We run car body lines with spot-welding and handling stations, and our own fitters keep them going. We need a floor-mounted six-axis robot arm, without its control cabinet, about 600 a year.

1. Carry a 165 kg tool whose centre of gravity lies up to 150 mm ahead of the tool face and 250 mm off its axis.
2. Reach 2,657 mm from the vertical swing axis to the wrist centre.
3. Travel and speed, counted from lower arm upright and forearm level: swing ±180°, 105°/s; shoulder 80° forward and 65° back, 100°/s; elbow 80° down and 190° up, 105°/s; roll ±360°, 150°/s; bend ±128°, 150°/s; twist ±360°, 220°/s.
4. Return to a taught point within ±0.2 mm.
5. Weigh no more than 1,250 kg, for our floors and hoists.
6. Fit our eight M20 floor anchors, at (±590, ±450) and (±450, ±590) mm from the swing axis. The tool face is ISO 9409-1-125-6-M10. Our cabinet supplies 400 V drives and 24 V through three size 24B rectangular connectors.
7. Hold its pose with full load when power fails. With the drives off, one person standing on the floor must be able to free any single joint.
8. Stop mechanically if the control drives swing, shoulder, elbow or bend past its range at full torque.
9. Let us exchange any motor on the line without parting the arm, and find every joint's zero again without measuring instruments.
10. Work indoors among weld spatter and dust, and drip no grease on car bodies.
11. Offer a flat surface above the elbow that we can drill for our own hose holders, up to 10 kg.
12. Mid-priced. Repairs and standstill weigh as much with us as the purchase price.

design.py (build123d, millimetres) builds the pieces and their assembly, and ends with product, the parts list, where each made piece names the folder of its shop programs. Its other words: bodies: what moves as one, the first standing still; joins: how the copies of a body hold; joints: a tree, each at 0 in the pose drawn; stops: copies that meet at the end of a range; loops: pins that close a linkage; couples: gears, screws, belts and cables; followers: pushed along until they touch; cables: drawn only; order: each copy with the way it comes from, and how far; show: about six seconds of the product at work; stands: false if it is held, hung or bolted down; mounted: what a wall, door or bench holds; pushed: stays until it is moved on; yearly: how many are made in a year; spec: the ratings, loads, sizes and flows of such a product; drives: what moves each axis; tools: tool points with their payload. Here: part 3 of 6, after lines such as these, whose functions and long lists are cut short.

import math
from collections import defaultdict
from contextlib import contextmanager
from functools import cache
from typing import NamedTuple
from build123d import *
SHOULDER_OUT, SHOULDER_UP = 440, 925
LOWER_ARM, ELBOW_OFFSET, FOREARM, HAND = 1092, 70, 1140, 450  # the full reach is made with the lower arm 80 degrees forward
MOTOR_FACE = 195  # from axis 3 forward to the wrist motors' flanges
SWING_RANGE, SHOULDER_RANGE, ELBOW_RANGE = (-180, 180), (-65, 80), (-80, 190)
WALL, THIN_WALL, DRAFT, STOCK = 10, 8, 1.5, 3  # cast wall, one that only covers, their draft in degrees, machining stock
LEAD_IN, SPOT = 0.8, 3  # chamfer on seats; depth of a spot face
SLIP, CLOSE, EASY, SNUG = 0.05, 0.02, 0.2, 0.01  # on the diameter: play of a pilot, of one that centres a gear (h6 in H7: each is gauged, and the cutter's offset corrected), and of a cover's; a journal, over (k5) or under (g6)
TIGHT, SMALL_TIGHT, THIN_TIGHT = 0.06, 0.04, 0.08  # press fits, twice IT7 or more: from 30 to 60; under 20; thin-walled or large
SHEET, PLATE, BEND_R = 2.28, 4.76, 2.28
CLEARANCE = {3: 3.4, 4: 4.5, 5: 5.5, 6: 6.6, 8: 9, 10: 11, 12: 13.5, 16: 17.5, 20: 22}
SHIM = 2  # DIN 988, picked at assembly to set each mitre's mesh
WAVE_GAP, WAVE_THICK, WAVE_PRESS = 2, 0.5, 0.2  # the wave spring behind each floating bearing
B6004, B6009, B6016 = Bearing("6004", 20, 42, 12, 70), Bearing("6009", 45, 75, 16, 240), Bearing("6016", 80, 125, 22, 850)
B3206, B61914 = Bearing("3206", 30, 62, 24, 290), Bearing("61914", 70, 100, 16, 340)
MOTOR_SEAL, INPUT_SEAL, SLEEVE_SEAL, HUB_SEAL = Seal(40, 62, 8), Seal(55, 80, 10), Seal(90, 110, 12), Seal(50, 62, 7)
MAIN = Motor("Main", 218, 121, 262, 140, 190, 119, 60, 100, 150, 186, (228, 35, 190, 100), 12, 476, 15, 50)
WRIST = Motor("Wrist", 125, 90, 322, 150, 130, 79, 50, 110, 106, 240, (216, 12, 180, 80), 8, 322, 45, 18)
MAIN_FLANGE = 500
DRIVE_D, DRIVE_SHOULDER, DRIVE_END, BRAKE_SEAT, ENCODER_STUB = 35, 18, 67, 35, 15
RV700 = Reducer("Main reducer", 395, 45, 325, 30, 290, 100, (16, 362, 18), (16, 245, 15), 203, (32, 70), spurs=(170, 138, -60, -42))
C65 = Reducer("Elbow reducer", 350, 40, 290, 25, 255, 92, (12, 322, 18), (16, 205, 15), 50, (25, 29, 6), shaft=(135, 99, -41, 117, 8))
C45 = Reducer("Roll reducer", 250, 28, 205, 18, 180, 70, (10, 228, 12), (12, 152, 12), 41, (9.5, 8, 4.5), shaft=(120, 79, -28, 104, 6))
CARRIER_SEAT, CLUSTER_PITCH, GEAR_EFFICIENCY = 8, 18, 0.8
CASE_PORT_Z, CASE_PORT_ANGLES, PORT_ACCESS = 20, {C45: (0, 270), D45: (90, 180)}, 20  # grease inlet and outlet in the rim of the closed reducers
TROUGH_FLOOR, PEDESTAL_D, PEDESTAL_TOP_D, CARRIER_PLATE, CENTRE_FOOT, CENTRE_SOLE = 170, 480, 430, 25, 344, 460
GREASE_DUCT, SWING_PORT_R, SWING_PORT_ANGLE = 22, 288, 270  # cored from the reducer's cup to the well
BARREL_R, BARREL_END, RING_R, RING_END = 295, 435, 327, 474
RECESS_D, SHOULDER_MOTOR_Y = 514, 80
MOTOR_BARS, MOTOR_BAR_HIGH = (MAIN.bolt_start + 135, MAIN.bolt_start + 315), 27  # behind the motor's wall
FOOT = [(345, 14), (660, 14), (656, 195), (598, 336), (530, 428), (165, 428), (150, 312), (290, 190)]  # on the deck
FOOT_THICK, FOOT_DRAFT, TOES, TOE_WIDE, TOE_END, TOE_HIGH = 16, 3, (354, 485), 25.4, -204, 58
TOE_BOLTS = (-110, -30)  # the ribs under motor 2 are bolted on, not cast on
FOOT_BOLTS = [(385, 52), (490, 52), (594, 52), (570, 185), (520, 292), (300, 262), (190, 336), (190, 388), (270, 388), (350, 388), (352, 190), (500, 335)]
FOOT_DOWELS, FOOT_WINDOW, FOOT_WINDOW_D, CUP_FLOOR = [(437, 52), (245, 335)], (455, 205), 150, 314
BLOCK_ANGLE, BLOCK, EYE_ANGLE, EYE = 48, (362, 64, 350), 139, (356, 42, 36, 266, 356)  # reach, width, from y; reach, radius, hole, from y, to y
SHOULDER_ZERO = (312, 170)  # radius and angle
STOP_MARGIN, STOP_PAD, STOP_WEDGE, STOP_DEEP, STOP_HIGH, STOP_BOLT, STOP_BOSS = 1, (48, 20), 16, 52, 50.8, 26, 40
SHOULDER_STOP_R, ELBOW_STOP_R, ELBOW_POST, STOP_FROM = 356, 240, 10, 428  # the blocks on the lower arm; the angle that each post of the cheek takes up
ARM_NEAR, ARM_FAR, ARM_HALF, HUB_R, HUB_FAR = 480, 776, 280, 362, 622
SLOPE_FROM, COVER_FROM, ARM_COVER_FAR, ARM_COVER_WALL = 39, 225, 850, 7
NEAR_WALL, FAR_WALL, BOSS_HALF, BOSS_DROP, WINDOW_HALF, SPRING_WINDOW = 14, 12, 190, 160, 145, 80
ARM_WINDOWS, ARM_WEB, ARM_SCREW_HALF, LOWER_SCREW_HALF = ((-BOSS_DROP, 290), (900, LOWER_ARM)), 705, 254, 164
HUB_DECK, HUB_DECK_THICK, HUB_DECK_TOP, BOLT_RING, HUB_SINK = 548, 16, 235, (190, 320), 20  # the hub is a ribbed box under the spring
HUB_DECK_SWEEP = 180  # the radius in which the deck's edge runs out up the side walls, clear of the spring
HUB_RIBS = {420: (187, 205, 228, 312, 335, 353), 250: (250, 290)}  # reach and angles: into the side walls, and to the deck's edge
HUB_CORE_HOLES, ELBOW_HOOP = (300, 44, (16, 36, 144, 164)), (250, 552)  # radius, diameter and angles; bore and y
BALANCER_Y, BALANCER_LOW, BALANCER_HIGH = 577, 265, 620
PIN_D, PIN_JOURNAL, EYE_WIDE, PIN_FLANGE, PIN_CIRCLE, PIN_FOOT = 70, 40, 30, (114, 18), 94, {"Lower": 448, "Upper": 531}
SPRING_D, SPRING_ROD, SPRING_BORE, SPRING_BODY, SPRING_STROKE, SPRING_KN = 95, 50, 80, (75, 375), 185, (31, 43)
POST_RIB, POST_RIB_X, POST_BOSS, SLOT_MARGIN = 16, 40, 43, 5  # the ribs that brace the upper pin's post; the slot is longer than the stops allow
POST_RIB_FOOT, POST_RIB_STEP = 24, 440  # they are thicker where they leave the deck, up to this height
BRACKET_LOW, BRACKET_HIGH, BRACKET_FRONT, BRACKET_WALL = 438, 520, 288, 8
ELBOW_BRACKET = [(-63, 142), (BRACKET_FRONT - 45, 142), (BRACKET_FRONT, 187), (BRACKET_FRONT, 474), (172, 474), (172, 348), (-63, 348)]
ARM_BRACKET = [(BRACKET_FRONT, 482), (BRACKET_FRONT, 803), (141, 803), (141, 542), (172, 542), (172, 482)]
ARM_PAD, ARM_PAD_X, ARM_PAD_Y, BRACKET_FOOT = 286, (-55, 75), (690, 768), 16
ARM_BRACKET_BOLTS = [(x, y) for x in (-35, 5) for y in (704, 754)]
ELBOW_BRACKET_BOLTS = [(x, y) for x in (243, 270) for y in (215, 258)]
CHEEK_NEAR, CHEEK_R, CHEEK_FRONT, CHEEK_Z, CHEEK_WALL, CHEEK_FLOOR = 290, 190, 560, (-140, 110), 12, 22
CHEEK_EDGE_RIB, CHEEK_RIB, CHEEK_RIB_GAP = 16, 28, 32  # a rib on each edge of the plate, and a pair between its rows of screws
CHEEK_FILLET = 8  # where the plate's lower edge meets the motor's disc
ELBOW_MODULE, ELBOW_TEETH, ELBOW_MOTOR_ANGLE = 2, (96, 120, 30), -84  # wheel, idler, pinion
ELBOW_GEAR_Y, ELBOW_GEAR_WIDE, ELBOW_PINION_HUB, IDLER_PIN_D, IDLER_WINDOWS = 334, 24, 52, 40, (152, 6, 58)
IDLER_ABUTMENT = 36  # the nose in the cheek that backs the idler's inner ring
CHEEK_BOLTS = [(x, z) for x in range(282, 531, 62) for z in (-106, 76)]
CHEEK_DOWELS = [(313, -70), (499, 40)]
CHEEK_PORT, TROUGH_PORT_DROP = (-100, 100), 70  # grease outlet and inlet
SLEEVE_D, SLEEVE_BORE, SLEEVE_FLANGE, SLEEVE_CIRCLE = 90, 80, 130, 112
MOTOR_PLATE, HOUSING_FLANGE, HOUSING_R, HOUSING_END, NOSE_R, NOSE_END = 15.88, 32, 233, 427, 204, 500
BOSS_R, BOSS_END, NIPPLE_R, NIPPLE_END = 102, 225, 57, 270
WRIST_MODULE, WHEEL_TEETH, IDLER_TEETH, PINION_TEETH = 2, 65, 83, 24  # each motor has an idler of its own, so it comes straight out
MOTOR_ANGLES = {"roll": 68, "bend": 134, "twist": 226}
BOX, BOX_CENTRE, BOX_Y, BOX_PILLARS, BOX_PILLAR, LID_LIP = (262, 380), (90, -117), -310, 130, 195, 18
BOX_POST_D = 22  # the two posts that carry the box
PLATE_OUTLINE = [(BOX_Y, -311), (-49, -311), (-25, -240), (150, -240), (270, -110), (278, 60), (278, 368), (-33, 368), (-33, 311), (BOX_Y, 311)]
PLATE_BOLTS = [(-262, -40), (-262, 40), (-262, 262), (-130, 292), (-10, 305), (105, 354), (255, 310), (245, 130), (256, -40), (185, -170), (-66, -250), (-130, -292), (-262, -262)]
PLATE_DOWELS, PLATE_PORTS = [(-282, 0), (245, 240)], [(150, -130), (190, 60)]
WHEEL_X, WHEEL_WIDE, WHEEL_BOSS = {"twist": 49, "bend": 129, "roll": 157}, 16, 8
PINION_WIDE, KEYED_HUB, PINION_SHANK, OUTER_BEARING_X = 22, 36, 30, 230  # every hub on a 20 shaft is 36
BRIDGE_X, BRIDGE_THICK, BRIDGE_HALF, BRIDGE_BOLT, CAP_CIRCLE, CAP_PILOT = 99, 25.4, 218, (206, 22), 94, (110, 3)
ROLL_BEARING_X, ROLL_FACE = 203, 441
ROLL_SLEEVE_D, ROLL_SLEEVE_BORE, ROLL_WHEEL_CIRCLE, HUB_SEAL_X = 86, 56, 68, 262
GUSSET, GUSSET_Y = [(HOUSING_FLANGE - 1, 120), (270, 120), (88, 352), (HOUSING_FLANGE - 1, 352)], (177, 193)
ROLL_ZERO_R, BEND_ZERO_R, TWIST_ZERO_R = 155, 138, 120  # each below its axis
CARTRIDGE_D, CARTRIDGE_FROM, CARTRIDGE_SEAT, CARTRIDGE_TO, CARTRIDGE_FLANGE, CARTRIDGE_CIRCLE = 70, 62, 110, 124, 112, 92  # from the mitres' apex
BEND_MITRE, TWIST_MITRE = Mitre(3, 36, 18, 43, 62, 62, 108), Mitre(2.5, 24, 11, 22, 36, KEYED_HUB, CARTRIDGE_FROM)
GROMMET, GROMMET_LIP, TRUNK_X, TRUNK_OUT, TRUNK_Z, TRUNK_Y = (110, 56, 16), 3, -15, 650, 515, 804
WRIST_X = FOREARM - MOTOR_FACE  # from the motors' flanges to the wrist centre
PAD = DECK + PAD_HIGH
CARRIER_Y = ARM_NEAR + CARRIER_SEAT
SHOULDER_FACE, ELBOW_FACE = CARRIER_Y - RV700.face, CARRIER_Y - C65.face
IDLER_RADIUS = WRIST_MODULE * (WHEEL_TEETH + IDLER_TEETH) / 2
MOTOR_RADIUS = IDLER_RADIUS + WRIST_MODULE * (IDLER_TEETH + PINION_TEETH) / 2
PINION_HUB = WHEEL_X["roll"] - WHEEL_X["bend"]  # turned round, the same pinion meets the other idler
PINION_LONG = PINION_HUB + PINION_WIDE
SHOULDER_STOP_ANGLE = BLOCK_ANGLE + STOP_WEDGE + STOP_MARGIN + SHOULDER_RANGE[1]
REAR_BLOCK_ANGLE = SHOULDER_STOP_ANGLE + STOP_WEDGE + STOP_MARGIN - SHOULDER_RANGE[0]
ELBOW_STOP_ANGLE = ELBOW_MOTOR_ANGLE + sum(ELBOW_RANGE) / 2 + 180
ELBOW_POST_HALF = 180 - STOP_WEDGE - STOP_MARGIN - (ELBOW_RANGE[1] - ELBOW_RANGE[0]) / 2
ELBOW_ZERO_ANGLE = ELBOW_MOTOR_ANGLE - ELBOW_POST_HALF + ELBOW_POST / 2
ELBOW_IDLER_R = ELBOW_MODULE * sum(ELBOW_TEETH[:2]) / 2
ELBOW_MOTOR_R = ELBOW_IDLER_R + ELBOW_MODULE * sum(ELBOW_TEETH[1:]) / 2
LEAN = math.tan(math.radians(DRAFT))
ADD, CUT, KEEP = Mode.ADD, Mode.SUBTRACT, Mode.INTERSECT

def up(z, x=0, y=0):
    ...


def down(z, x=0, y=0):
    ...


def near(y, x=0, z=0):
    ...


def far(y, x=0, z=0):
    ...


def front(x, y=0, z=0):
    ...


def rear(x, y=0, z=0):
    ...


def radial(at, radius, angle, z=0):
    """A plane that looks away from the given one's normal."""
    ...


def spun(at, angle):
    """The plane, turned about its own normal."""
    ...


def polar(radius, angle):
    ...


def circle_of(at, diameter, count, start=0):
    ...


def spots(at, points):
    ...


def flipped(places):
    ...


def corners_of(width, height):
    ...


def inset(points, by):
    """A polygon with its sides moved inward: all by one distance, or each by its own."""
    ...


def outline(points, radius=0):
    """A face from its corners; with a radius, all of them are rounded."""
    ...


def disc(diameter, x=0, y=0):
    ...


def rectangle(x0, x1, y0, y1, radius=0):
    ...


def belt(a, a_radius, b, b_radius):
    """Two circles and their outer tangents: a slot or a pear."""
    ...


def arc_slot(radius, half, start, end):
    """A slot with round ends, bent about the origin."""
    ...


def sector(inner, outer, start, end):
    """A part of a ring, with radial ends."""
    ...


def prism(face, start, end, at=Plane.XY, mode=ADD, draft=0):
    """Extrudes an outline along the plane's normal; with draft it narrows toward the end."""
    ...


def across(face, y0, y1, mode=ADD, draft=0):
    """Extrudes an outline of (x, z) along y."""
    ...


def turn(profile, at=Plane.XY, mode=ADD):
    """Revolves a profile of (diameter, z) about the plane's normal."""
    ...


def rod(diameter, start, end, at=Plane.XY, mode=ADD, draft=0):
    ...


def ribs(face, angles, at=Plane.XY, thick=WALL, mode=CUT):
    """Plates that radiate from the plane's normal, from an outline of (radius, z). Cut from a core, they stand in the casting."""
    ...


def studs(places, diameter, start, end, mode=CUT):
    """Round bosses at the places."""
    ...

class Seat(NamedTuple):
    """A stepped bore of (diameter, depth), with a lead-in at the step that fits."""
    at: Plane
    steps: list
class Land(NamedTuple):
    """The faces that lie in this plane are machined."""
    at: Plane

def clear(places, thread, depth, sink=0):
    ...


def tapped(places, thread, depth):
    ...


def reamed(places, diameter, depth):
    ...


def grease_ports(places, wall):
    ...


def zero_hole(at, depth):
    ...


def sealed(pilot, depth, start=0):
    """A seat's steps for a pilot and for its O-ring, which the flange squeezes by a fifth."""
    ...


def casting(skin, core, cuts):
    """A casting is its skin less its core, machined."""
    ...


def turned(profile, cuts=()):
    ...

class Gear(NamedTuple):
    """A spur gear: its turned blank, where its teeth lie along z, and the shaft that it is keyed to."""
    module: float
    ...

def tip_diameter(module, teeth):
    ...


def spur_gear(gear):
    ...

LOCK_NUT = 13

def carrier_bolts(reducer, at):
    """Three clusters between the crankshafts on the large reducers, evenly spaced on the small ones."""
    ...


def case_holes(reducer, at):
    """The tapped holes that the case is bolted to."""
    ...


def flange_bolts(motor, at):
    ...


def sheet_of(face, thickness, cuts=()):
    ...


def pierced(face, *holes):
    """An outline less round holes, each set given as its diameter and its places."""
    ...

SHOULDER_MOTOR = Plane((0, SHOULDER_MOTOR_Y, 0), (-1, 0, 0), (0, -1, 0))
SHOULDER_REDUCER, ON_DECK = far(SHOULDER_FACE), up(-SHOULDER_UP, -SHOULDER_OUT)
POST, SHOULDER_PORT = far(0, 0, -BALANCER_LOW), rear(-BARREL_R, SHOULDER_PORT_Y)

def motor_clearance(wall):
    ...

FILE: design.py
@cache
def shoulder_skin():
    reach, width, start = BLOCK
    eye_reach, eye_radius, _, eye_from, eye_to = EYE
    with BuildPart() as skin:
        turn([(0, 0), (2 * BARREL_R, 0, "R6"), (2 * BARREL_R, BARREL_END, "R4"), (2 * RING_R, BARREL_END, "R4"), (2 * RING_R, RING_END, "R4"), (0, RING_END)], far(0))
        prism(outline(FOOT, 30), PAD, SHOULDER_UP, ON_DECK, draft=FOOT_DRAFT)
        prism(rectangle(BARREL_R - 20, reach, -width / 2, width / 2, 4), -start, 6 - RING_END, spun(near(0), BLOCK_ANGLE))
        prism(belt((BARREL_R - 30, 0), eye_radius + 25, (eye_reach, 0), eye_radius), -eye_from, -eye_to, spun(near(0), EYE_ANGLE))
        for angle in (BLOCK_ANGLE, REAR_BLOCK_ANGLE):  # what the lower arm's stop block meets
            prism(rectangle(BARREL_R - 5, SHOULDER_STOP_R + STOP_DEEP / 2, -width / 2, width / 2, 4), -STOP_FROM, -RING_END, spun(near(0), angle))
        rod(PIN_FLANGE[0] + 9, PIN_FOOT["Lower"] - POST_BOSS, RING_END, POST)
        turn([(0, -1), (RECESS_D, -1), (RECESS_D, SHOULDER_MOTOR_Y - SPOT), (0, SHOULDER_MOTOR_Y - SPOT)], far(0), CUT)
        motor_clearance(0)
    return skin.part


@cache
def shoulder_core():
    """The room between the motor's wall and the reducer's cup, which runs down into the pedestal."""
    motor_wall, bolt_ring = SHOULDER_MOTOR_Y + 16, SHOULDER_FACE - 48
    (reach, width, start), (eye_reach, eye_radius, eye_hole, eye_from, eye_to) = BLOCK, EYE
    with BuildPart() as core:
        turn([(0, WALL), (2 * (BARREL_R - WALL), WALL, "C3"), (2 * (BARREL_R - WALL), RING_END - WALL, "C3"), (0, RING_END - WALL)], far(0))
        prism(outline(inset(FOOT, 13), 22), PAD + FOOT_THICK, SHOULDER_UP, ON_DECK, draft=FOOT_DRAFT)
        turn([(0, 0), (RECESS_D + 2 * WALL, 0), (RECESS_D + 2 * WALL, motor_wall, "C6"), (0, motor_wall)], far(0), CUT)
        turn([(0, CUP_FLOOR - 16), (340, CUP_FLOOR - 16, "C7"), (340, bolt_ring, "C6"), (426, bolt_ring, "C11"), (426, RING_END), (0, RING_END)], far(0), CUT)
        motor_clearance(WALL)
        ribs(outline([(BARREL_R - 45, motor_wall - 5), (BARREL_R, motor_wall - 5), (BARREL_R, RING_END), (165, RING_END), (165, CUP_FLOOR - 10)]), (180, 240, 300, 0), far(0))
        rod(PIN_FLANGE[0] + 20, PIN_FOOT["Lower"] - POST_BOSS, RING_END, POST, CUT)
        ribs(rectangle(165, SHOULDER_UP - PAD, CUP_FLOOR - 16, RING_END), (78, 102), far(0), POST_RIB)
        rod(GREASE_DUCT + 16, 150 - BARREL_R, 0, SHOULDER_PORT, CUT)
        rod(GREASE_DUCT, 140 - BARREL_R, -WALL - 2, SHOULDER_PORT)
        studs(spots(ON_DECK, FOOT_BOLTS + FOOT_DOWELS), 40, PAD, PAD + 34)
        for angle in MOTOR_BARS:  # each takes two of the motor's screws, and is fed from its middle
            prism(belt(polar(MAIN.bolt_circle / 2, angle - 45), 17, polar(MAIN.bolt_circle / 2, angle + 45), 17), -MOTOR_BAR_HIGH, 0, SHOULDER_MOTOR, CUT)
        rod(FOOT_WINDOW_D, PAD, PAD + FOOT_THICK + 1, spots(ON_DECK, [FOOT_WINDOW])[0])
        turn([(0, CUP_FLOOR), (RV700.spigot - 8, CUP_FLOOR, "C6"), (RV700.spigot - 8, SHOULDER_FACE + SPOT), (RV700.od + 11, SHOULDER_FACE + SPOT), (RV700.od + 11, RING_END), (0, RING_END)], far(0))
        prism(rectangle(BARREL_R - 20, reach - WALL, WALL - width / 2, width / 2 - WALL, 6), -start - WALL, -STOP_FROM, spun(near(0), BLOCK_ANGLE))
        prism(rectangle(BARREL_R - 30, eye_reach - eye_hole / 2 - 12, 2 - eye_radius, eye_radius - 2, 12), -eye_from - 12, 12 - eye_to, spun(near(0), EYE_ANGLE))
        rod(eye_hole, -eye_from, -eye_to, near(0, *polar(eye_reach, EYE_ANGLE)))
    return core.part


def shoulder_cuts():
    sole = lambda points: flipped(spots(ON_DECK.offset(PAD), points))
    return [Land(down(PAD - SHOULDER_UP)), tapped(sole(FOOT_BOLTS), 16, 38), reamed(sole(FOOT_DOWELS), 16, 22),
            Seat(SHOULDER_MOTOR.offset(SPOT), [(MAIN_FLANGE + 6, SPOT), (MAIN.pilot, 25)]), tapped(flange_bolts(MAIN, SHOULDER_MOTOR), MAIN.bolt, 31),
            Land(far(RING_END)), Seat(SHOULDER_REDUCER.offset(SPOT), [(RV700.od + 6, SPOT), (RV700.spigot, SPOT + RV700.spigot_long + 2)]), case_holes(RV700, SHOULDER_REDUCER),
            Seat(far(CUP_FLOOR), [(INPUT_SEAL.od, INPUT_SEAL.width), (INPUT_SEAL.bore + 8, 22)]),
            Seat(POST.offset(RING_END), [(PIN_FLANGE[0], RING_END - PIN_FOOT["Lower"])]), tapped(pin_bolts(POST.offset(PIN_FOOT["Lower"])), 12, 31),
            zero_hole(far(RING_END, *polar(*SHOULDER_ZERO)), RING_END - BARREL_END + 1), grease_ports([SHOULDER_PORT], WALL + 2)]


@cache
def make_shoulder_housing():
    return casting(shoulder_skin(), shoulder_core(), shoulder_cuts())


def deck_rib_outline():
    """It runs from the pedestal out under motor 2. Its x is the robot's y, and y = 0 is its sole."""
    heel, step = FOOT[0][1] - 1, SHOULDER_UP - BARREL_R - PAD - 2
    return outline([(TOE_END, 0), (heel, 0), (heel, step), (-1, step), (-1, TOE_HIGH), (TOE_END / 2, TOE_HIGH, "R40"), (TOE_END, 14, "R8")])


def deck_rib_cuts():
    return [tapped([near(0, x, TOE_WIDE / 2) for x in TOE_BOLTS], 10, 24)]


@cache
def make_deck_rib():
    return sheet_of(deck_rib_outline(), TOE_WIDE, deck_rib_cuts())


def pin_bolts(at):
    return circle_of(at, PIN_CIRCLE, 8, 22.5)


def balancer_pin_profile(end):
    """A flanged post, centred in a recess and bolted down. Its z is the robot's y."""
    foot, shoulder, tip, (flange, thick) = PIN_FOOT[end], BALANCER_Y - EYE_WIDE / 2 - 0.1, BALANCER_Y + EYE_WIDE / 2 + 0.1, PIN_FLANGE
    return [(0, foot), (flange - SLIP, foot, "C1"), (flange - SLIP, foot + thick, "C0.5"), (PIN_D, foot + thick, "R2.5"), (PIN_D, shoulder, "C2"), (PIN_JOURNAL, shoulder), (PIN_JOURNAL, tip, "C1"), (0, tip)]


def balancer_pin_cuts(end):
    return [tapped([up(BALANCER_Y + EYE_WIDE / 2 + 0.1)], 12, 25), clear(pin_bolts(down(PIN_FOOT[end])), 12, PIN_FLANGE[1] + 0.5)]


@cache
def make_balancer_pin(end):
    return turned(balancer_pin_profile(end), balancer_pin_cuts(end))


# A wedge whose pads lie flat on the shoulder's blocks and on the cheek's posts. Its x runs away from the axis
STOP_SIDE = (SHOULDER_STOP_R * math.sin(math.radians(STOP_WEDGE)) - BLOCK[1] / 2 - STOP_PAD[1]) / math.cos(math.radians(STOP_WEDGE))
STOP_BOLTS = [(0, -STOP_BOLT), (0, STOP_BOLT)]


def stop_block_outline():
    flare = STOP_DEEP / 2 * math.tan(math.radians(STOP_WEDGE))
    return outline([(-STOP_DEEP / 2, flare - STOP_SIDE), (STOP_DEEP / 2, -flare - STOP_SIDE), (STOP_DEEP / 2, STOP_SIDE + flare), (-STOP_DEEP / 2, STOP_SIDE - flare)], 2)


def stop_block_cuts():
    return [clear(spots(down(0), STOP_BOLTS), 16, STOP_HIGH + 1), reamed([down(0)], 16, STOP_HIGH + 1)]


@cache
def make_stop_block():
    return sheet_of(stop_block_outline(), STOP_HIGH, stop_block_cuts())

# ================================================================ lower arm: its origin is on axis 2
ARM_SEAT_BACK, HUB_LID, UPPER_POST = CARRIER_Y + CARRIER_PLATE, CARRIER_Y + NEAR_WALL, PIN_FOOT["Upper"] + 5
ARM_STOPS = [spun(near(ARM_NEAR, *polar(SHOULDER_STOP_R, SHOULDER_STOP_ANGLE)), SHOULDER_STOP_ANGLE),
             spun(spots(near(ARM_NEAR, 0, LOWER_ARM), [polar(ELBOW_STOP_R, ELBOW_STOP_ANGLE)])[0], ELBOW_STOP_ANGLE)]
ARM_COVER_HALF = ARM_HALF - 8
ARM_COVER_BOLTS = [(side * ARM_SCREW_HALF, z) for side in (-1, 1) for z in range(LOWER_ARM, COVER_FROM, -270)] + [(x, LOWER_ARM + z) for x, z in (polar(ARM_SCREW_HALF, 60), polar(ARM_SCREW_HALF, 120))]
LOWER_COVER_BOLTS = [(side * LOWER_SCREW_HALF, z) for side in (-1, 1) for z in range(-BOSS_DROP, COVER_FROM, 180)] + [(x, z - BOSS_DROP) for x, z in (polar(LOWER_SCREW_HALF, -60), polar(LOWER_SCREW_HALF, -120))]


def arm_body(wall, start):
    """The beam, which slopes down onto the hub, and the boss that carries the lower cover."""
    taper = LEAN * (start - ARM_NEAR) + wall
    across(belt((0, 0), ARM_HALF - taper, (0, LOWER_ARM), ARM_HALF - taper), start, ARM_FAR - wall, draft=DRAFT)
    prism(outline([(HUB_FAR - wall - 2, -HUB_R), (HUB_FAR - wall - 2, SLOPE_FROM + wall / 2), (ARM_FAR - wall + 4, COVER_FROM + wall / 2), (ARM_FAR + 20, COVER_FROM + wall / 2), (ARM_FAR + 20, -HUB_R)]), -HUB_R, HUB_R, front(0), CUT)
    turn([(0, start), (2 * (HUB_R - taper), start), (2 * (HUB_R - wall - LEAN * (HUB_FAR - ARM_NEAR)), HUB_FAR - wall, "R8"), (0, HUB_FAR - wall)], far(0))
    across(belt((0, -BOSS_DROP), BOSS_HALF - taper, (0, COVER_FROM), BOSS_HALF - taper), start, ARM_FAR - wall, draft=DRAFT)


def stop_boss(at, mode):
    prism(rectangle(-STOP_DEEP / 2 - 6, STOP_DEEP / 2 + 4, -STOP_SIDE - 12, STOP_SIDE + 12, 8), 0, -STOP_BOSS, at, mode, DRAFT)


@cache
def lower_arm_skin():
    with BuildPart() as skin:
        arm_body(0, ARM_NEAR)
        stop_boss(ARM_STOPS[0], ADD)
        across(rectangle(*ARM_PAD_X, LOWER_ARM + ARM_HALF - 30, LOWER_ARM + ARM_PAD), ARM_PAD_Y[0], ARM_FAR)
    return skin.part


def hub_deck():
    """The plate that closes the hub's ribs into a box, from side wall to side wall, with holes for its core."""
    radius, d, angles = HUB_CORE_HOLES
    span = rectangle(-HUB_R, HUB_R, 25, HUB_DECK_TOP + HUB_DECK_SWEEP) - rectangle(-ARM_HALF, ARM_HALF, HUB_DECK_TOP, LOWER_ARM, HUB_DECK_SWEEP)
    return pierced(disc(2 * BALANCER_LOW - PIN_D - 12) + span, (BOLT_RING[0], [(0, 0)]), (d, [polar(radius, angle) for angle in angles]))


@cache
def lower_arm_core():
    under_spring, (bore, hoop) = BALANCER_Y - SPRING_D / 2 - 4, ELBOW_HOOP
    with BuildPart() as core:
        arm_body(FAR_WALL, ARM_NEAR + NEAR_WALL)
        turn([(0, ARM_NEAR), (BOLT_RING[1], ARM_NEAR), (BOLT_RING[1], HUB_DECK), (BOLT_RING[0], HUB_DECK), (BOLT_RING[0] - 6, HUB_LID), (0, HUB_LID)], far(0), CUT)
        across(hub_deck(), HUB_DECK - HUB_DECK_THICK, HUB_DECK, CUT)
        for reach, angles in HUB_RIBS.items():
            ribs(rectangle(BOLT_RING[1] / 2 - 5, reach, ARM_NEAR, HUB_DECK - 1), angles, far(0))
        ribs(rectangle(BOLT_RING[1] / 2 - 5, BALANCER_LOW - PIN_D / 2 - 8, ARM_NEAR, HUB_DECK - 1), range(30, 180, 30), far(0))
        foot = [(ARM_NEAR, 150), (HUB_DECK - 1, 150), (HUB_DECK - 1, HUB_DECK_TOP - 15), (under_spring, HUB_DECK_TOP + 8)]
        for x in (-POST_RIB_X, POST_RIB_X):
            prism(outline([*foot, (under_spring, POST_RIB_STEP), (ARM_NEAR, POST_RIB_STEP)]), x - POST_RIB_FOOT / 2, x + POST_RIB_FOOT / 2, front(0), CUT)
            prism(outline([*foot, (under_spring, BALANCER_HIGH + 62), (ARM_NEAR + 100, BALANCER_HIGH + 68),
                           (ARM_NEAR + 100, ARM_WEB + WALL), (hoop - 1, LOWER_ARM - bore / 2), (ARM_NEAR, LOWER_ARM - bore / 2)]), x - POST_RIB / 2, x + POST_RIB / 2, front(0), CUT)
        across(belt((0, BALANCER_HIGH), PIN_FLANGE[0] / 2 + 8, (0, ARM_WEB - 20), POST_RIB_X + POST_RIB / 2 + 2), ARM_NEAR, UPPER_POST, CUT)  # the upper pin's boss runs on to the web
        prism(rectangle(-ARM_HALF, ARM_HALF, ARM_NEAR, ARM_FAR) - rectangle(-170, 170, ARM_NEAR + 110, ARM_FAR - 50, 40), ARM_WEB, ARM_WEB + WALL, mode=CUT)
        turn([(0, ARM_NEAR), (bore + 50, ARM_NEAR), (bore + 28, hoop), (bore + 4, hoop), (bore, ARM_SEAT_BACK), (0, ARM_SEAT_BACK)], far(0, 0, LOWER_ARM), CUT)
        ribs(rectangle(bore / 2 + 5, HUB_R + 30, ARM_NEAR, hoop - 1), (0, 45, 135, 180, 225, 270, 315), far(0, 0, LOWER_ARM))
        for at in ARM_STOPS:
            stop_boss(at, CUT)
        across(rectangle(*ARM_PAD_X, LOWER_ARM + ARM_PAD - 30, LOWER_ARM + ARM_PAD), ARM_PAD_Y[0], ARM_FAR, CUT)
        for window in arm_windows():
            across(window, ARM_FAR - FAR_WALL - 1, ARM_FAR)
        across(arc_slot(BALANCER_LOW, PIN_D / 2 + 3, SHOULDER_RANGE[0] - 90 - SLOT_MARGIN, SHOULDER_RANGE[1] - 90 + SLOT_MARGIN), ARM_NEAR, HUB_DECK + 1)
    return core.part


def arm_windows(by=0):
    """In the far wall: over the hub, with a narrow way for the spring, and over the elbow."""
    hub, elbow = (belt((0, low), WINDOW_HALF + by, (0, high), WINDOW_HALF + by) for low, high in ARM_WINDOWS)
    return (hub + belt((0, 0), SPRING_WINDOW + by, (0, BALANCER_HIGH), SPRING_WINDOW + by)).face(), elbow


def sleeve_bolts(at):
    return circle_of(at, SLEEVE_CIRCLE, 4, 45)


def lower_arm_cuts():
    return [Seat(near(ARM_NEAR), [(RV700.carrier, CARRIER_SEAT)]), Seat(near(ARM_NEAR, 0, LOWER_ARM), [(C65.carrier, CARRIER_SEAT)]),
            Land(far(ARM_FAR)), tapped([far(ARM_FAR, *point) for point in ARM_COVER_BOLTS + LOWER_COVER_BOLTS], 6, FAR_WALL + 3),
            clear(carrier_bolts(RV700, far(HUB_DECK)), 16, HUB_DECK - CARRIER_Y + 2, HUB_SINK), clear(carrier_bolts(C65, far(ARM_SEAT_BACK, 0, LOWER_ARM)), 16, CARRIER_PLATE + 2, 2),
            Seat(far(ARM_SEAT_BACK, 0, LOWER_ARM), [(SLEEVE_FLANGE + 2, 2), *sealed(SLEEVE_D, CARRIER_PLATE + 6, 2)]), tapped(sleeve_bolts(far(ARM_SEAT_BACK - 2, 0, LOWER_ARM)), 6, 14),
            Seat(far(UPPER_POST, 0, BALANCER_HIGH), [(PIN_FLANGE[0], UPPER_POST - PIN_FOOT["Upper"])]), tapped(pin_bolts(far(PIN_FOOT["Upper"], 0, BALANCER_HIGH)), 12, 31),
            grease_ports([far(HUB_LID)], NEAR_WALL), tapped([bolt for at in ARM_STOPS for bolt in spots(at, STOP_BOLTS)], 16, 32), reamed(ARM_STOPS, 16, 18),
            zero_hole(near(ARM_NEAR, *polar(*SHOULDER_ZERO)), NEAR_WALL + 1), zero_hole(spots(near(ARM_NEAR, 0, LOWER_ARM), [polar(ELBOW_STOP_R, ELBOW_ZERO_ANGLE)])[0], NEAR_WALL + 1),
            Land(up(LOWER_ARM + ARM_PAD)), tapped(spots(up(LOWER_ARM + ARM_PAD), ARM_BRACKET_BOLTS), 10, 24)]


@cache
def make_lower_arm():
    return casting(lower_arm_skin(), lower_arm_core(), lower_arm_cuts())


def arm_cover_outline(wall):
    half, foot = ARM_COVER_HALF - wall, COVER_FROM + wall
    return (belt((0, 0), half, (0, LOWER_ARM), half) & rectangle(-ARM_HALF, ARM_HALF, foot, 2 * LOWER_ARM)).face()


COVER_ENTRY = down(COVER_FROM + 1, 0, TRUNK_Y)


@cache
def arm_cover_skin():
    with BuildPart() as skin:
        across(arm_cover_outline(0), ARM_FAR, ARM_COVER_FAR, draft=DRAFT)
        fillet(skin.edges().group_by(Axis.Y)[-1], 5)
    return skin.part


@cache
def arm_cover_core():
    with BuildPart() as core:
        across(arm_cover_outline(ARM_COVER_WALL), ARM_FAR, ARM_COVER_FAR - ARM_COVER_WALL, draft=DRAFT)
        for x, z in ARM_COVER_BOLTS:
            outward = 90 - math.degrees(math.atan2(x, max(z - LOWER_ARM, 0)))
            prism(belt((0, 0), 9, (20, 0), 9), -ARM_FAR, -ARM_COVER_FAR, spun(near(0, x, z), outward), CUT)
        across(rectangle(-GROMMET[0] / 2 - 10, GROMMET[0] / 2 + 10, COVER_FROM, COVER_FROM + GROMMET[2] + 1), ARM_FAR, ARM_COVER_FAR, CUT)
        prism(rectangle(-GROMMET[0] / 2, GROMMET[0] / 2, ARM_FAR - 10, TRUNK_Y + GROMMET[1] / 2, 8), COVER_FROM - 1, COVER_FROM + GROMMET[2] + 2)  # a notch, so that it lifts off the trunks
        for z in range(490, LOWER_ARM, 220):
            across(rectangle(-ARM_HALF, ARM_HALF, z - 2.5, z + 2.5), ARM_COVER_FAR - 20, ARM_COVER_FAR, CUT)
    return core.part


def arm_cover_cuts():
    return [Land(near(ARM_FAR)), clear([far(ARM_COVER_FAR, *point) for point in ARM_COVER_BOLTS], 6, ARM_COVER_FAR - ARM_FAR + 1, 6)]


@cache
def make_arm_cover():
    return casting(arm_cover_skin(), arm_cover_core(), arm_cover_cuts())


def lower_cover_outline():
    half = BOSS_HALF - WALL
    return pierced(belt((0, -BOSS_DROP), half, (0, LOWER_ARM), half) & rectangle(-ARM_HALF, ARM_HALF, -LOWER_ARM, COVER_FROM - 0.5), (CLEARANCE[6], LOWER_COVER_BOLTS))


@cache
def make_lower_cover():
    return sheet_of(lower_cover_outline(), SHEET)


def cable_sleeve_profile():
    """z = 0 is the flange's seat."""
    end = CHEEK_NEAR + 2 - ARM_SEAT_BACK
    return [(SLEEVE_BORE, end, "C1.5"), (SLEEVE_D - SLIP, end, "C1.5"), (SLEEVE_D - SLIP, 0), (SLEEVE_FLANGE, 0, "C0.5"), (SLEEVE_FLANGE, 8, "C1"), (SLEEVE_BORE, 8, "R4")]


def cable_sleeve_cuts():
    return [clear(sleeve_bolts(up(8)), 6, 10)]


@cache
def make_cable_sleeve():
    return turned(cable_sleeve_profile(), cable_sleeve_cuts())


# ================================================================ top brackets: their origin is on axis 3
# Two brackets instead of one bar, so that axis 3 keeps its range
def bracket_room(corners):
    prism(outline(inset(corners, BRACKET_WALL), 4), BRACKET_LOW, BRACKET_HIGH - BRACKET_WALL, draft=DRAFT)


@cache
def elbow_bracket_skin():
    with BuildPart() as skin:
        prism(outline(ELBOW_BRACKET, 6), BRACKET_LOW, BRACKET_HIGH, draft=DRAFT)
    return skin.part


@cache
def elbow_bracket_core():
    with BuildPart() as core:
        bracket_room(ELBOW_BRACKET)
        for x, y in ELBOW_BRACKET_BOLTS[:2]:
            prism(belt((x, y), 13, (BRACKET_FRONT, y), 13), BRACKET_LOW, BRACKET_HIGH, mode=CUT)
    return core.part


def elbow_bracket_cuts():
    return [Land(down(BRACKET_LOW)), clear(spots(up(BRACKET_HIGH), ELBOW_BRACKET_BOLTS), 10, BRACKET_HIGH - BRACKET_LOW + 2, 10)]


@cache
def make_elbow_bracket():
    return casting(elbow_bracket_skin(), elbow_bracket_core(), elbow_bracket_cuts())


@cache
def arm_bracket_skin():
    (x0, x1), middle, back = ARM_PAD_X, sum(ARM_PAD_Y) / 2, ARM_BRACKET[2][0]
    with BuildPart() as skin:
        prism(outline(ARM_BRACKET, 6), BRACKET_LOW, BRACKET_HIGH, draft=DRAFT)
        prism(rectangle(x0, x1, *ARM_PAD_Y, 8), ARM_PAD, ARM_PAD + BRACKET_FOOT)
        across(outline([(x0 + 20, ARM_PAD + 8), (x1 - 2, ARM_PAD + 8), (BRACKET_FRONT - 60, BRACKET_LOW + 4), (back + 5, BRACKET_HIGH - 30)]), middle - 7, middle + 7)  # its leg
    return skin.part


@cache
def arm_bracket_core():
    middle = sum(ARM_PAD_Y) / 2
    with BuildPart() as core:
        bracket_room(ARM_BRACKET)
        across(rectangle(0, BRACKET_FRONT, ARM_PAD, BRACKET_HIGH), middle - 7, middle + 7, CUT)
    return core.part


def arm_bracket_cuts():
    return [Land(down(ARM_PAD)), clear(spots(up(ARM_PAD + BRACKET_FOOT), ARM_BRACKET_BOLTS), 10, BRACKET_FOOT + 2, 2)]


@cache
def make_arm_bracket():
    return casting(arm_bracket_skin(), arm_bracket_core(), arm_bracket_cuts())


# ================================================================ elbow cheek: its origin is on axis 3
ELBOW_IDLER_AT, ELBOW_MOTOR_AT = polar(ELBOW_IDLER_R, ELBOW_MOTOR_ANGLE), polar(ELBOW_MOTOR_R, ELBOW_MOTOR_ANGLE)
ELBOW_MOTOR, ELBOW_REDUCER = spun(near(CHEEK_NEAR, *ELBOW_MOTOR_AT), 90), far(ELBOW_FACE)
TROUGH_NEAR, TROUGH_FAR, IDLER_PIN_END, POST_END = CHEEK_NEAR + CHEEK_FLOOR, ELBOW_FACE - CHEEK_WALL - 4, ELBOW_GEAR_Y + ELBOW_GEAR_WIDE + 22, ARM_NEAR - 4
CHEEK_PORTS = near(CHEEK_NEAR, *CHEEK_PORT), far(TROUGH_FAR + CHEEK_WALL, *polar(ELBOW_MOTOR_R + TROUGH_PORT_DROP, ELBOW_MOTOR_ANGLE))
CHEEK_RIB_SLOPE = (CHEEK_FRONT - 24, TROUGH_NEAR + 14), (220, ELBOW_FACE)  # its two ends


def gear_trough(wall):
    return belt((0, 0), C65.spigot / 2 - 4 + wall, ELBOW_MOTOR_AT, 118 + wall)


@cache
def cheek_skin():
    (low, high), middle = CHEEK_Z, sum(CHEEK_Z) / 2
    with BuildPart() as skin:
        across(disc(MAIN_FLANGE + 8, *ELBOW_MOTOR_AT), CHEEK_NEAR, TROUGH_NEAR)
        across(rectangle(0, CHEEK_FRONT, low, high, 20), CHEEK_NEAR, TROUGH_NEAR)
        fillet(skin.edges().filter_by(Axis.Y).sort_by_distance((CHEEK_R, CHEEK_NEAR, low))[0], CHEEK_FILLET)
        turn([(0, CHEEK_NEAR), (2 * CHEEK_R, CHEEK_NEAR), (2 * CHEEK_R, ELBOW_FACE, "R3"), (0, ELBOW_FACE)], far(0))
        across(gear_trough(CHEEK_WALL), CHEEK_NEAR, TROUGH_FAR + CHEEK_WALL)
        for z, thick in ((low, CHEEK_EDGE_RIB), (middle - CHEEK_RIB_GAP / 2 - CHEEK_RIB, CHEEK_RIB), (middle + CHEEK_RIB_GAP / 2, CHEEK_RIB), (high - CHEEK_EDGE_RIB, CHEEK_EDGE_RIB)):
            prism(outline([(90, TROUGH_NEAR), (CHEEK_FRONT - 24, TROUGH_NEAR), *CHEEK_RIB_SLOPE, (90, ELBOW_FACE)]), z, z + thick)  # it runs flush into the ring's face
        ribs(outline([(100, 0), (MAIN_FLANGE / 2 - 4, 0), (MAIN_FLANGE / 2 - 4, 6), (100, 60)]), range(-30, 211, 60), far(TROUGH_NEAR, *ELBOW_MOTOR_AT), mode=ADD)
        (first, last), r = (ELBOW_MOTOR_ANGLE + side * ELBOW_POST_HALF for side in (-1, 1)), ELBOW_STOP_R  # the two posts that the lower arm's stop block meets, and the web between them
        for half, start, end in ((STOP_DEEP / 2, first, first + ELBOW_POST), (STOP_DEEP / 2, last - ELBOW_POST, last), (7, first + 1, last - 1)):
            across(sector(r - half, r + half, start, end), TROUGH_FAR + 2, POST_END)
    return skin.part


@cache
def cheek_core():
    with BuildPart() as core:
        across(gear_trough(0), TROUGH_NEAR, TROUGH_FAR)
        rod(2 * CHEEK_R - 2, ELBOW_GEAR_Y + ELBOW_GEAR_WIDE + 5, ELBOW_FACE, far(0), CUT)  # this ring keeps the reducer's tapped holes out of the grease
        turn([(0, TROUGH_NEAR), (2 * (CHEEK_R - CHEEK_WALL), TROUGH_NEAR, "C4"), (2 * (CHEEK_R - CHEEK_WALL), ELBOW_GEAR_Y + 12, "C4"), (C65.spigot - 10, ELBOW_GEAR_Y + 24), (C65.spigot - 10, ELBOW_FACE), (0, ELBOW_FACE)], far(0))
        studs(flange_bolts(MAIN, ELBOW_MOTOR)[:1], 30, CHEEK_NEAR - ELBOW_GEAR_Y + 8, 0)  # and this boss one of the motor's
        rod(IDLER_PIN_D + 36, CHEEK_NEAR, ELBOW_GEAR_Y - 6, far(0, *ELBOW_IDLER_AT), CUT)
        rod(B3206.bore + 26, ELBOW_GEAR_Y + ELBOW_GEAR_WIDE + 3, ELBOW_FACE, far(0, *ELBOW_IDLER_AT), CUT)
        rod(IDLER_ABUTMENT, ELBOW_GEAR_Y + B3206.width - STOCK, ELBOW_FACE, far(0, *ELBOW_IDLER_AT), CUT)  # it is faced through the pin's bore
        rod(IDLER_PIN_D - 2 * STOCK, CHEEK_NEAR, ELBOW_GEAR_Y, far(0, *ELBOW_IDLER_AT))  # both of the pin's bores are cored
        rod(B3206.bore - 2 * STOCK, ELBOW_GEAR_Y, IDLER_PIN_END - STOCK, far(0, *ELBOW_IDLER_AT))
    return core.part


def cheek_cuts():
    return [Land(near(CHEEK_NEAR)), Seat(near(CHEEK_NEAR), [(SLEEVE_SEAL.od, SLEEVE_SEAL.width + 2), (SLEEVE_D + 6, CHEEK_FLOOR + 5)]),
            Seat(ELBOW_MOTOR, sealed(MAIN.pilot, CHEEK_FLOOR + 5)), tapped(flange_bolts(MAIN, ELBOW_MOTOR), MAIN.bolt, CHEEK_FLOOR + 4),
            grease_ports(CHEEK_PORTS[:1], CHEEK_FLOOR), grease_ports(CHEEK_PORTS[1:], CHEEK_WALL),
            Seat(near(CHEEK_NEAR, *ELBOW_IDLER_AT), [(IDLER_PIN_D, ELBOW_GEAR_Y + B3206.width - CHEEK_NEAR), (B3206.bore, IDLER_PIN_END - CHEEK_NEAR)]),
            reamed([near(CHEEK_NEAR, *point) for point in CHEEK_DOWELS], 16, CHEEK_FLOOR + 2),
            Land(far(POST_END)), Land(ELBOW_REDUCER), Seat(ELBOW_REDUCER, [(C65.spigot, C65.spigot_long + 2)]), case_holes(C65, ELBOW_REDUCER),
            clear([far(TROUGH_NEAR, *point) for point in CHEEK_BOLTS], 16, CHEEK_FLOOR + 2, 2), zero_hole(far(POST_END, *polar(ELBOW_STOP_R, ELBOW_ZERO_ANGLE)), 20)]


@cache
def make_elbow_cheek():
    return casting(cheek_skin(), cheek_core(), cheek_cuts())


def blank_of(module, teeth, start, end):
    """The rim of a gear's profile."""
    return [(tip_diameter(module, teeth), start, "C0.8"), (tip_diameter(module, teeth), end, "C0.8")]


def elbow_wheel():
    """It is centred on the reducer's input shaft; z = 0 is its near face."""
    d, bore, face, circle, count = C65.shaft
    seat = ELBOW_FACE + face - ELBOW_GEAR_Y
    return Gear(ELBOW_MODULE, ELBOW_TEETH[0], 0, ELBOW_GEAR_WIDE,
                [(bore, 0, "C1"), *blank_of(ELBOW_MODULE, ELBOW_TEETH[0], 0, ELBOW_GEAR_WIDE), (d + SLIP, ELBOW_GEAR_WIDE, "C0.5"), (d + SLIP, seat), (bore, seat, "C0.5")],
                cuts=(clear(circle_of(down(0), circle, count, 180 / count), 8, seat + 2),))


def idler(module, teeth, wide):
    """It runs on a double-row bearing that stands on z = 0, against a lip."""
    start, bore = (B3206.width - wide) / 2, B3206.seat
    return Gear(module, teeth, start, start + wide, [(B3206.od - 7, -3, "C0.5"), (B3206.od + 18, -3, "C1"), (B3206.od + 18, start), *blank_of(module, teeth, start, start + wide),
                                                     *([(B3206.od + 18, start + wide), (B3206.od + 18, B3206.width, "C0.5")] if start else []), (bore, B3206.width, "C0.8"), (bore, 0), (B3206.od - 7, 0)])


def hubbed(module, teeth, bore, hub, start, end):
    """A keyed gear whose hub starts on z = 0."""
    return Gear(module, teeth, start, end, [(bore, 0, "C0.8"), (hub, 0, "C0.5"), (hub, start), *blank_of(module, teeth, start, end), (bore, end, "C0.8")], bore)


def elbow_idler():
    circle, count, d = IDLER_WINDOWS
    return idler(ELBOW_MODULE, ELBOW_TEETH[1], ELBOW_GEAR_WIDE)._replace(windows=tuple(disc(d, *polar(circle / 2, 360 * k / count)) for k in range(count)))


def elbow_pinion():
    start = ELBOW_GEAR_Y - CHEEK_NEAR - DRIVE_SHOULDER
    return hubbed(ELBOW_MODULE, ELBOW_TEETH[2], DRIVE_D, ELBOW_PINION_HUB, start, start + ELBOW_GEAR_WIDE)


@cache
def make_elbow_wheel():
    return spur_gear(elbow_wheel())


@cache
def make_elbow_idler():
    return spur_gear(elbow_idler())


@cache
def make_elbow_pinion():
    return spur_gear(elbow_pinion())


def idler_pin_profile():
    """z = 0 lies flush with the cheek's near face."""
    shoulder, end = ELBOW_GEAR_Y - CHEEK_NEAR, IDLER_PIN_END - CHEEK_NEAR
    return [(0, 0.5), (IDLER_PIN_D + TIGHT, 0.5, "C1"), (IDLER_PIN_D + TIGHT, shoulder, "C1"), (B3206.bore + SNUG, shoulder), (B3206.bore + SNUG, end, "C1.5"), (0, end)]


def idler_pin_cuts():
    return [tapped([down(0.5)], 12, 20)]  # for a puller


@cache
def make_idler_pin():
    return turned(idler_pin_profile(), idler_pin_cuts())


# ================================================================ elbow housing: its origin is on axis 4, at the motors' flanges
MOTOR_SPOTS = {axis: polar(MOTOR_RADIUS, angle) for axis, angle in MOTOR_ANGLES.items()}
BRIDGE_FROM = BRIDGE_X - CAP_PILOT[1]
LEDGE_X, BULKHEAD_X, TOP_PAD = BRIDGE_FROM + BRIDGE_THICK, BOSS_END - WALL, BRACKET_LOW - ELBOW_OFFSET
BRIDGE_BOLTS, BRIDGE_DOWELS = corners_of(2 * BRIDGE_BOLT[0], 2 * BRIDGE_BOLT[1]), [(-BRIDGE_BOLT[0], 0), (BRIDGE_BOLT[0], 0)]
BOX_FLOOR = near(BOX_Y, *BOX_CENTRE)
BOX_POSTS = [(0, -BOX_PILLARS), (0, BOX_PILLARS)]


def wrist_motor(axis):
    """The flange: the upper motors have their sockets on top, the lower one toward the cheek."""
    return Plane((0, *MOTOR_SPOTS[axis]), (0, 0, 1) if axis == "twist" else (0, -1, 0), (-1, 0, 0))


def idler_seat(axis):
    """Where an idler's bearing stands on its stud; it looks toward the motors."""
    return rear(WHEEL_X[axis] + (WHEEL_WIDE + B3206.width) / 2, *polar(IDLER_RADIUS, MOTOR_ANGLES[axis]))


def from_axis_3(points):
    return [(x - MOTOR_FACE, z - ELBOW_OFFSET) for x, z in points]


def side_block(wall):
    (x0, z0), (x1, z1) = from_axis_3([(CHEEK_BOLTS[0][0] - 30, CHEEK_Z[0]), (CHEEK_FRONT, CHEEK_Z[1])])
    return rectangle(x0 + wall, x1 - wall, z0 + wall, z1 - wall, 20 - wall)


@cache
def elbow_housing_skin():
    with BuildPart() as skin:
        prism(outline(PLATE_OUTLINE, 8), MOTOR_PLATE, HOUSING_FLANGE, front(0))
        turn([(0, HOUSING_FLANGE), (2 * HOUSING_R, HOUSING_FLANGE), (2 * HOUSING_R, HOUSING_END, "R5"), (2 * NOSE_R, HOUSING_END, "R3"), (2 * NOSE_R, NOSE_END, "R4"), (0, NOSE_END)], front(0))
        for y, z in MOTOR_SPOTS.values():
            turn([(0, HOUSING_FLANGE), (2 * BOSS_R, HOUSING_FLANGE), (2 * BOSS_R, BOSS_END, "R6"), (2 * NIPPLE_R, BOSS_END, "R3"), (2 * NIPPLE_R, NIPPLE_END, "R5"), (0, NIPPLE_END)], front(0, y, z))
        across(side_block(0), 60, CHEEK_NEAR)
        prism(rectangle(HOUSING_FLANGE - 1, BRACKET_FRONT - MOTOR_FACE, ELBOW_BRACKET[0][1], PLATE_OUTLINE[6][0] - 8), TOP_PAD - 22, TOP_PAD)
        across(outline(GUSSET), *GUSSET_Y)
        studs(spots(BOX_FLOOR, BOX_POSTS), BOX_POST_D, -110, 0, ADD)
    return skin.part


@cache
def elbow_housing_core():
    """The gear chamber, the dry room in front of its bulkhead, and the reducer's pocket in the nose."""
    room, hub = 2 * (HOUSING_R - WALL), B6016.od + 30
    with BuildPart() as core:
        across(side_block(WALL), 70, CHEEK_NEAR - 16)
        rod(2 * HOUSING_R, 0, BOSS_END + 30, front(0), CUT)
        for _, z in from_axis_3(CHEEK_BOLTS[:2]):
            across(rectangle(0, HOUSING_END, z - 28, z + 28), CHEEK_NEAR - 32, CHEEK_NEAR, CUT)
        turn([(0, BOSS_END + 8), (hub, BOSS_END + 8), (hub + 20, BOSS_END), (room, BOSS_END, "C4"), (room, HOUSING_END - WALL, "C4"), (270, HOUSING_END - WALL),
              (260, HOUSING_END - WALL - 4), (C45.spigot - 8, HOUSING_END - WALL - 4), (C45.spigot - 8, ROLL_FACE + SPOT), (C45.od + 12, ROLL_FACE + SPOT), (C45.od + 40, HOUSING_END + 6), (2 * (NOSE_R - WALL), HOUSING_END + 6, "C4"),
              (2 * (NOSE_R - WALL), NOSE_END - WALL, "C4"), (C45.od + 12, NOSE_END - WALL), (C45.od + 12, NOSE_END), (0, NOSE_END)], front(0))
        studs(spots(front(0), MOTOR_SPOTS.values()), 2 * NIPPLE_R + 2, BULKHEAD_X, NIPPLE_END + 1)
        turn([(0, MOTOR_PLATE), (room, MOTOR_PLATE), (room, BULKHEAD_X, "C4"), (hub + 20, BULKHEAD_X), (hub, ROLL_BEARING_X), (0, ROLL_BEARING_X)], front(0))
        for y, z in MOTOR_SPOTS.values():
            turn([(0, MOTOR_PLATE), (2 * (BOSS_R - WALL), MOTOR_PLATE), (2 * (BOSS_R - WALL), BULKHEAD_X - 1, "C4"), (2 * (NIPPLE_R - WALL), BULKHEAD_X - 1),
                  (2 * (NIPPLE_R - WALL), NIPPLE_END - WALL, "C3"), (60, NIPPLE_END - WALL, "C3"), (58, OUTER_BEARING_X - 2), (0, OUTER_BEARING_X - 2)], front(0, y, z))
        for axis, angle in MOTOR_ANGLES.items():  # a column for each idler's stud, braced across the radius
            at = idler_seat(axis).offset(STUD_BOSS - SIDE_BEARING)
            foot = at.origin.X - BULKHEAD_X - 2
            rod(STUD_D + 20, foot, 0, at, CUT)
            ribs(outline([(0, foot), (140, foot), (STUD_D / 2 + 8, -4), (0, -4)]), (90 - angle, 270 - angle), at, THIN_WALL)
        for angle in CASE_PORT_ANGLES[C45]:
            rod(PORT_ACCESS, -WALL - 2, 1, radial(front(ROLL_FACE), NOSE_R, angle, CASE_PORT_Z))
        for side in (-1, 1):
            prism(rectangle(side * (BRIDGE_BOLT[0] - 12), side * (HOUSING_R - 5), -36, 36, 6), LEDGE_X + 2, LEDGE_X + 28, front(0), CUT)
            prism(rectangle(side * (BRIDGE_BOLT[0] - 11), side * BRIDGE_HALF, -34, 34, 8), LEDGE_X, LEDGE_X + 2, front(0), CUT)
    return core.part

def elbow_housing_cuts():
    joint, pad = lambda points: flipped(spots(front(MOTOR_PLATE), points)), lambda points: [far(CHEEK_NEAR, *point) for point in from_axis_3(points)]
    return [Land(rear(MOTOR_PLATE)), tapped(joint(PLATE_BOLTS), 8, HOUSING_FLANGE - MOTOR_PLATE + 3), reamed(joint(PLATE_DOWELS), 8, 11),
            Land(rear(LEDGE_X)), tapped(spots(rear(LEDGE_X), BRIDGE_BOLTS), 8, 18), reamed(spots(rear(LEDGE_X), BRIDGE_DOWELS), 8, 11),
            Seat(rear(ROLL_BEARING_X), [(B6016.seat, B6016.width), (B6016.od - 12, B6016.width + 14)]),
            *(Seat(rear(OUTER_BEARING_X - 2, *MOTOR_SPOTS[axis]), [(B6004.sliding, B6004.width + 4), (34, B6004.width + 15)]) for axis in ("roll", "bend")),  # the bearing comes out with its motor
            *(Seat(idler_seat(axis).offset(STUD_BOSS - SIDE_BEARING), [(STUD_D, STUD_BOSS - STUD_FOOT)]) for axis in MOTOR_ANGLES), zero_hole(front(NOSE_END, 0, -ROLL_ZERO_R), WALL + 1),
            Seat(front(ROLL_FACE + SPOT), [(C45.od + 6, SPOT), (C45.spigot, SPOT + C45.spigot_long + 2)]), case_holes(C45, front(ROLL_FACE)),
            Land(far(CHEEK_NEAR)), tapped(pad(CHEEK_BOLTS), 16, 36), reamed(pad(CHEEK_DOWELS), 16, 20),
            Land(up(TOP_PAD)), tapped(spots(up(TOP_PAD, -MOTOR_FACE), ELBOW_BRACKET_BOLTS), 10, 25),
            Land(BOX_FLOOR), tapped(spots(BOX_FLOOR, BOX_POSTS), 8, 15)]


@cache
def make_elbow_housing():
    return casting(elbow_housing_skin(), elbow_housing_core(), elbow_housing_cuts())


def motor_plate_outline(stock=0):
    """Its x and y are the housing's y and z."""
    return pierced(outline(inset(PLATE_OUTLINE, 0.5), 8), (WRIST.pilot - 2 * stock, MOTOR_SPOTS.values()))


def motor_plate_cuts():
    """The motors' holes are tapped through; the screws' threadlocker seals them."""
    return [*(Seat(down(0, *spot), sealed(WRIST.pilot, MOTOR_PLATE + 0.5)) for spot in MOTOR_SPOTS.values()),
            tapped([at for spot in MOTOR_SPOTS.values() for at in flange_bolts(WRIST, down(0, *spot))], WRIST.bolt, MOTOR_PLATE + 3), grease_ports([down(0, *port) for port in PLATE_PORTS], MOTOR_PLATE),
            clear(flipped(spots(up(0), PLATE_BOLTS)), 8, MOTOR_PLATE + 2, 8.5), reamed(flipped(spots(up(0), PLATE_DOWELS)), 8, MOTOR_PLATE + 2)]


@cache
def make_motor_plate():
    return sheet_of(motor_plate_outline(STOCK), MOTOR_PLATE, motor_plate_cuts())


def bridge_outline(stock=0):
    shape = [(side * x, side * y) for side in (1, -1) for x, y in ((BRIDGE_HALF, -34), (BRIDGE_HALF, 34), (50, 64), (-50, 64))]
    return pierced(outline(shape, 12), (B6009.od - 9 - 2 * stock, [(0, 0)]))


def bridge_cuts():
    """z = 0 is its rear face. The cap is centred in its recess; the bearing floats."""
    pilot, deep = CAP_PILOT
    return [Seat(down(0), [(pilot, deep), (B6009.sliding, deep + B6009.width + WAVE_GAP), (B6009.od - 9, BRIDGE_THICK + 0.5)]), tapped(circle_of(down(deep), CAP_CIRCLE, 4, 45), 6, 14),
            clear(spots(down(0), BRIDGE_BOLTS), 8, BRIDGE_THICK + 2), reamed(spots(down(0), BRIDGE_DOWELS), 8, BRIDGE_THICK + 2)]


@cache
def make_bearing_bridge():
    return sheet_of(bridge_outline(STOCK), BRIDGE_THICK, bridge_cuts())


CAP_BEARING_X = WHEEL_X["twist"] + WHEEL_WIDE + SHIM


def bearing_cap_profile():
    """It clears the bridge's bearing and the lock nut, and the inner shaft's rear bearing floats in it. Its z is the housing's x."""
    seat, pilot = CAP_BEARING_X + B6004.width + WAVE_GAP, CAP_PILOT[0] - CLOSE
    return [(B6004.sliding, CAP_BEARING_X, "C0.8"), (78, CAP_BEARING_X, "C2"), (78, BRIDGE_X - 10), (pilot, BRIDGE_X - 10, "C1"), (pilot, BRIDGE_X, "C0.5"),
            (B6009.od + 2, BRIDGE_X), (B6009.od + 2, BRIDGE_X - 1.5), (68, BRIDGE_X - 1.5), (68, seat + 3), (34, seat + 3, "C0.5"), (34, seat), (B6004.sliding, seat)]


def bearing_cap_cuts():
    return [clear(circle_of(down(BRIDGE_X - 10), CAP_CIRCLE, 4, 45), 6, 12)]


@cache
def make_bearing_cap():
    return turned(bearing_cap_profile(), bearing_cap_cuts())


def twist_wheel():
    return hubbed(WRIST_MODULE, WHEEL_TEETH, B6004.bore, KEYED_HUB, WHEEL_WIDE, 2 * WHEEL_WIDE)


def bend_wheel():
    hub = WHEEL_X["bend"] - BRIDGE_X - B6009.width
    return hubbed(WRIST_MODULE, WHEEL_TEETH, B6009.bore, 62, hub, hub + WHEEL_WIDE)


def roll_wheel():
    """Its boss is centred on the roll sleeve's end."""
    end, pilot = WHEEL_BOSS + WHEEL_WIDE, B6016.bore + SLIP
    return Gear(WRIST_MODULE, WHEEL_TEETH, WHEEL_BOSS, end,
                [(ROLL_SLEEVE_BORE, WHEEL_BOSS - 2, "C0.5"), (pilot, WHEEL_BOSS - 2), (pilot, 0, "C0.8"), (100, 0, "C1"), (100, WHEEL_BOSS), *blank_of(WRIST_MODULE, WHEEL_TEETH, WHEEL_BOSS, end), (ROLL_SLEEVE_BORE, end, "C0.5")],
                cuts=(clear(circle_of(up(end), ROLL_WHEEL_CIRCLE, 6), 8, end - 4),))


def wrist_pinion():
    return hubbed(WRIST_MODULE, PINION_TEETH, B6004.bore, KEYED_HUB, PINION_HUB, PINION_LONG)


def wrist_idler():
    return idler(WRIST_MODULE, IDLER_TEETH, WHEEL_WIDE)


@cache
def make_wrist_idler():
    return spur_gear(wrist_idler())


@cache
def make_twist_wheel():
    return spur_gear(twist_wheel())


@cache
def make_bend_wheel():
    return spur_gear(bend_wheel())


@cache
def make_roll_wheel():
    return spur_gear(roll_wheel())


@cache
def make_wrist_pinion():
    return spur_gear(wrist_pinion())


# ---------------------------------------------------------------- the three concentric shafts: their z is the housing's x
ROLL_SLEEVE_FROM, ROLL_SLEEVE_TO = WHEEL_X["roll"] + WHEEL_WIDE + 2, ROLL_FACE + C45.shaft[2]
TUBE_BEARING_X, SHAFT_BEARING_X = WRIST_X - BEND_MITRE.hub_end - B6009.width, WRIST_X - CARTRIDGE_FROM - B6004.width
TUBE_SPIGOT, SHAFT_SPIGOT, TAIL_D, HUB_OD, JOURNAL = 44, 18, 25.4, HUB_SEAL.bore, B6004.bore + SNUG


def roll_sleeve_profile():
    shoulder, flange, journal = ROLL_BEARING_X + B6016.width, ROLL_SLEEVE_TO - 10, B6016.bore + SNUG
    return [(ROLL_SLEEVE_BORE, ROLL_SLEEVE_FROM, "C0.5"), (journal, ROLL_SLEEVE_FROM, "C0.8"), (journal, shoulder), (ROLL_SLEEVE_D, shoulder, "C0.5"), (ROLL_SLEEVE_D, flange),
            (C45.shaft[0], flange, "C1"), (C45.shaft[0], ROLL_SLEEVE_TO), (C45.shaft[1] - SLIP, ROLL_SLEEVE_TO), (C45.shaft[1] - SLIP, ROLL_SLEEVE_TO + 5, "C0.8"), (HUB_SEAL.od, ROLL_SLEEVE_TO + 5, "C2"),
            (HUB_SEAL.od, HUB_SEAL_X), (ROLL_SLEEVE_BORE, HUB_SEAL_X)]


def roll_sleeve_bolts(at):
    return circle_of(at, *C45.shaft[3:], 180 / C45.shaft[4])


def roll_sleeve_cuts():
    return [tapped(circle_of(down(ROLL_SLEEVE_FROM), ROLL_WHEEL_CIRCLE, 6), 8, 20), clear(roll_sleeve_bolts(up(ROLL_SLEEVE_TO)), 8, 12)]


@cache
def make_roll_sleeve():
    return turned(roll_sleeve_profile(), roll_sleeve_cuts())


BEND_HUB_FROM = BRIDGE_X - LOCK_NUT
BEND_HUB_KEY = (B6009.bore, BRIDGE_X + B6009.width + 1, 28)
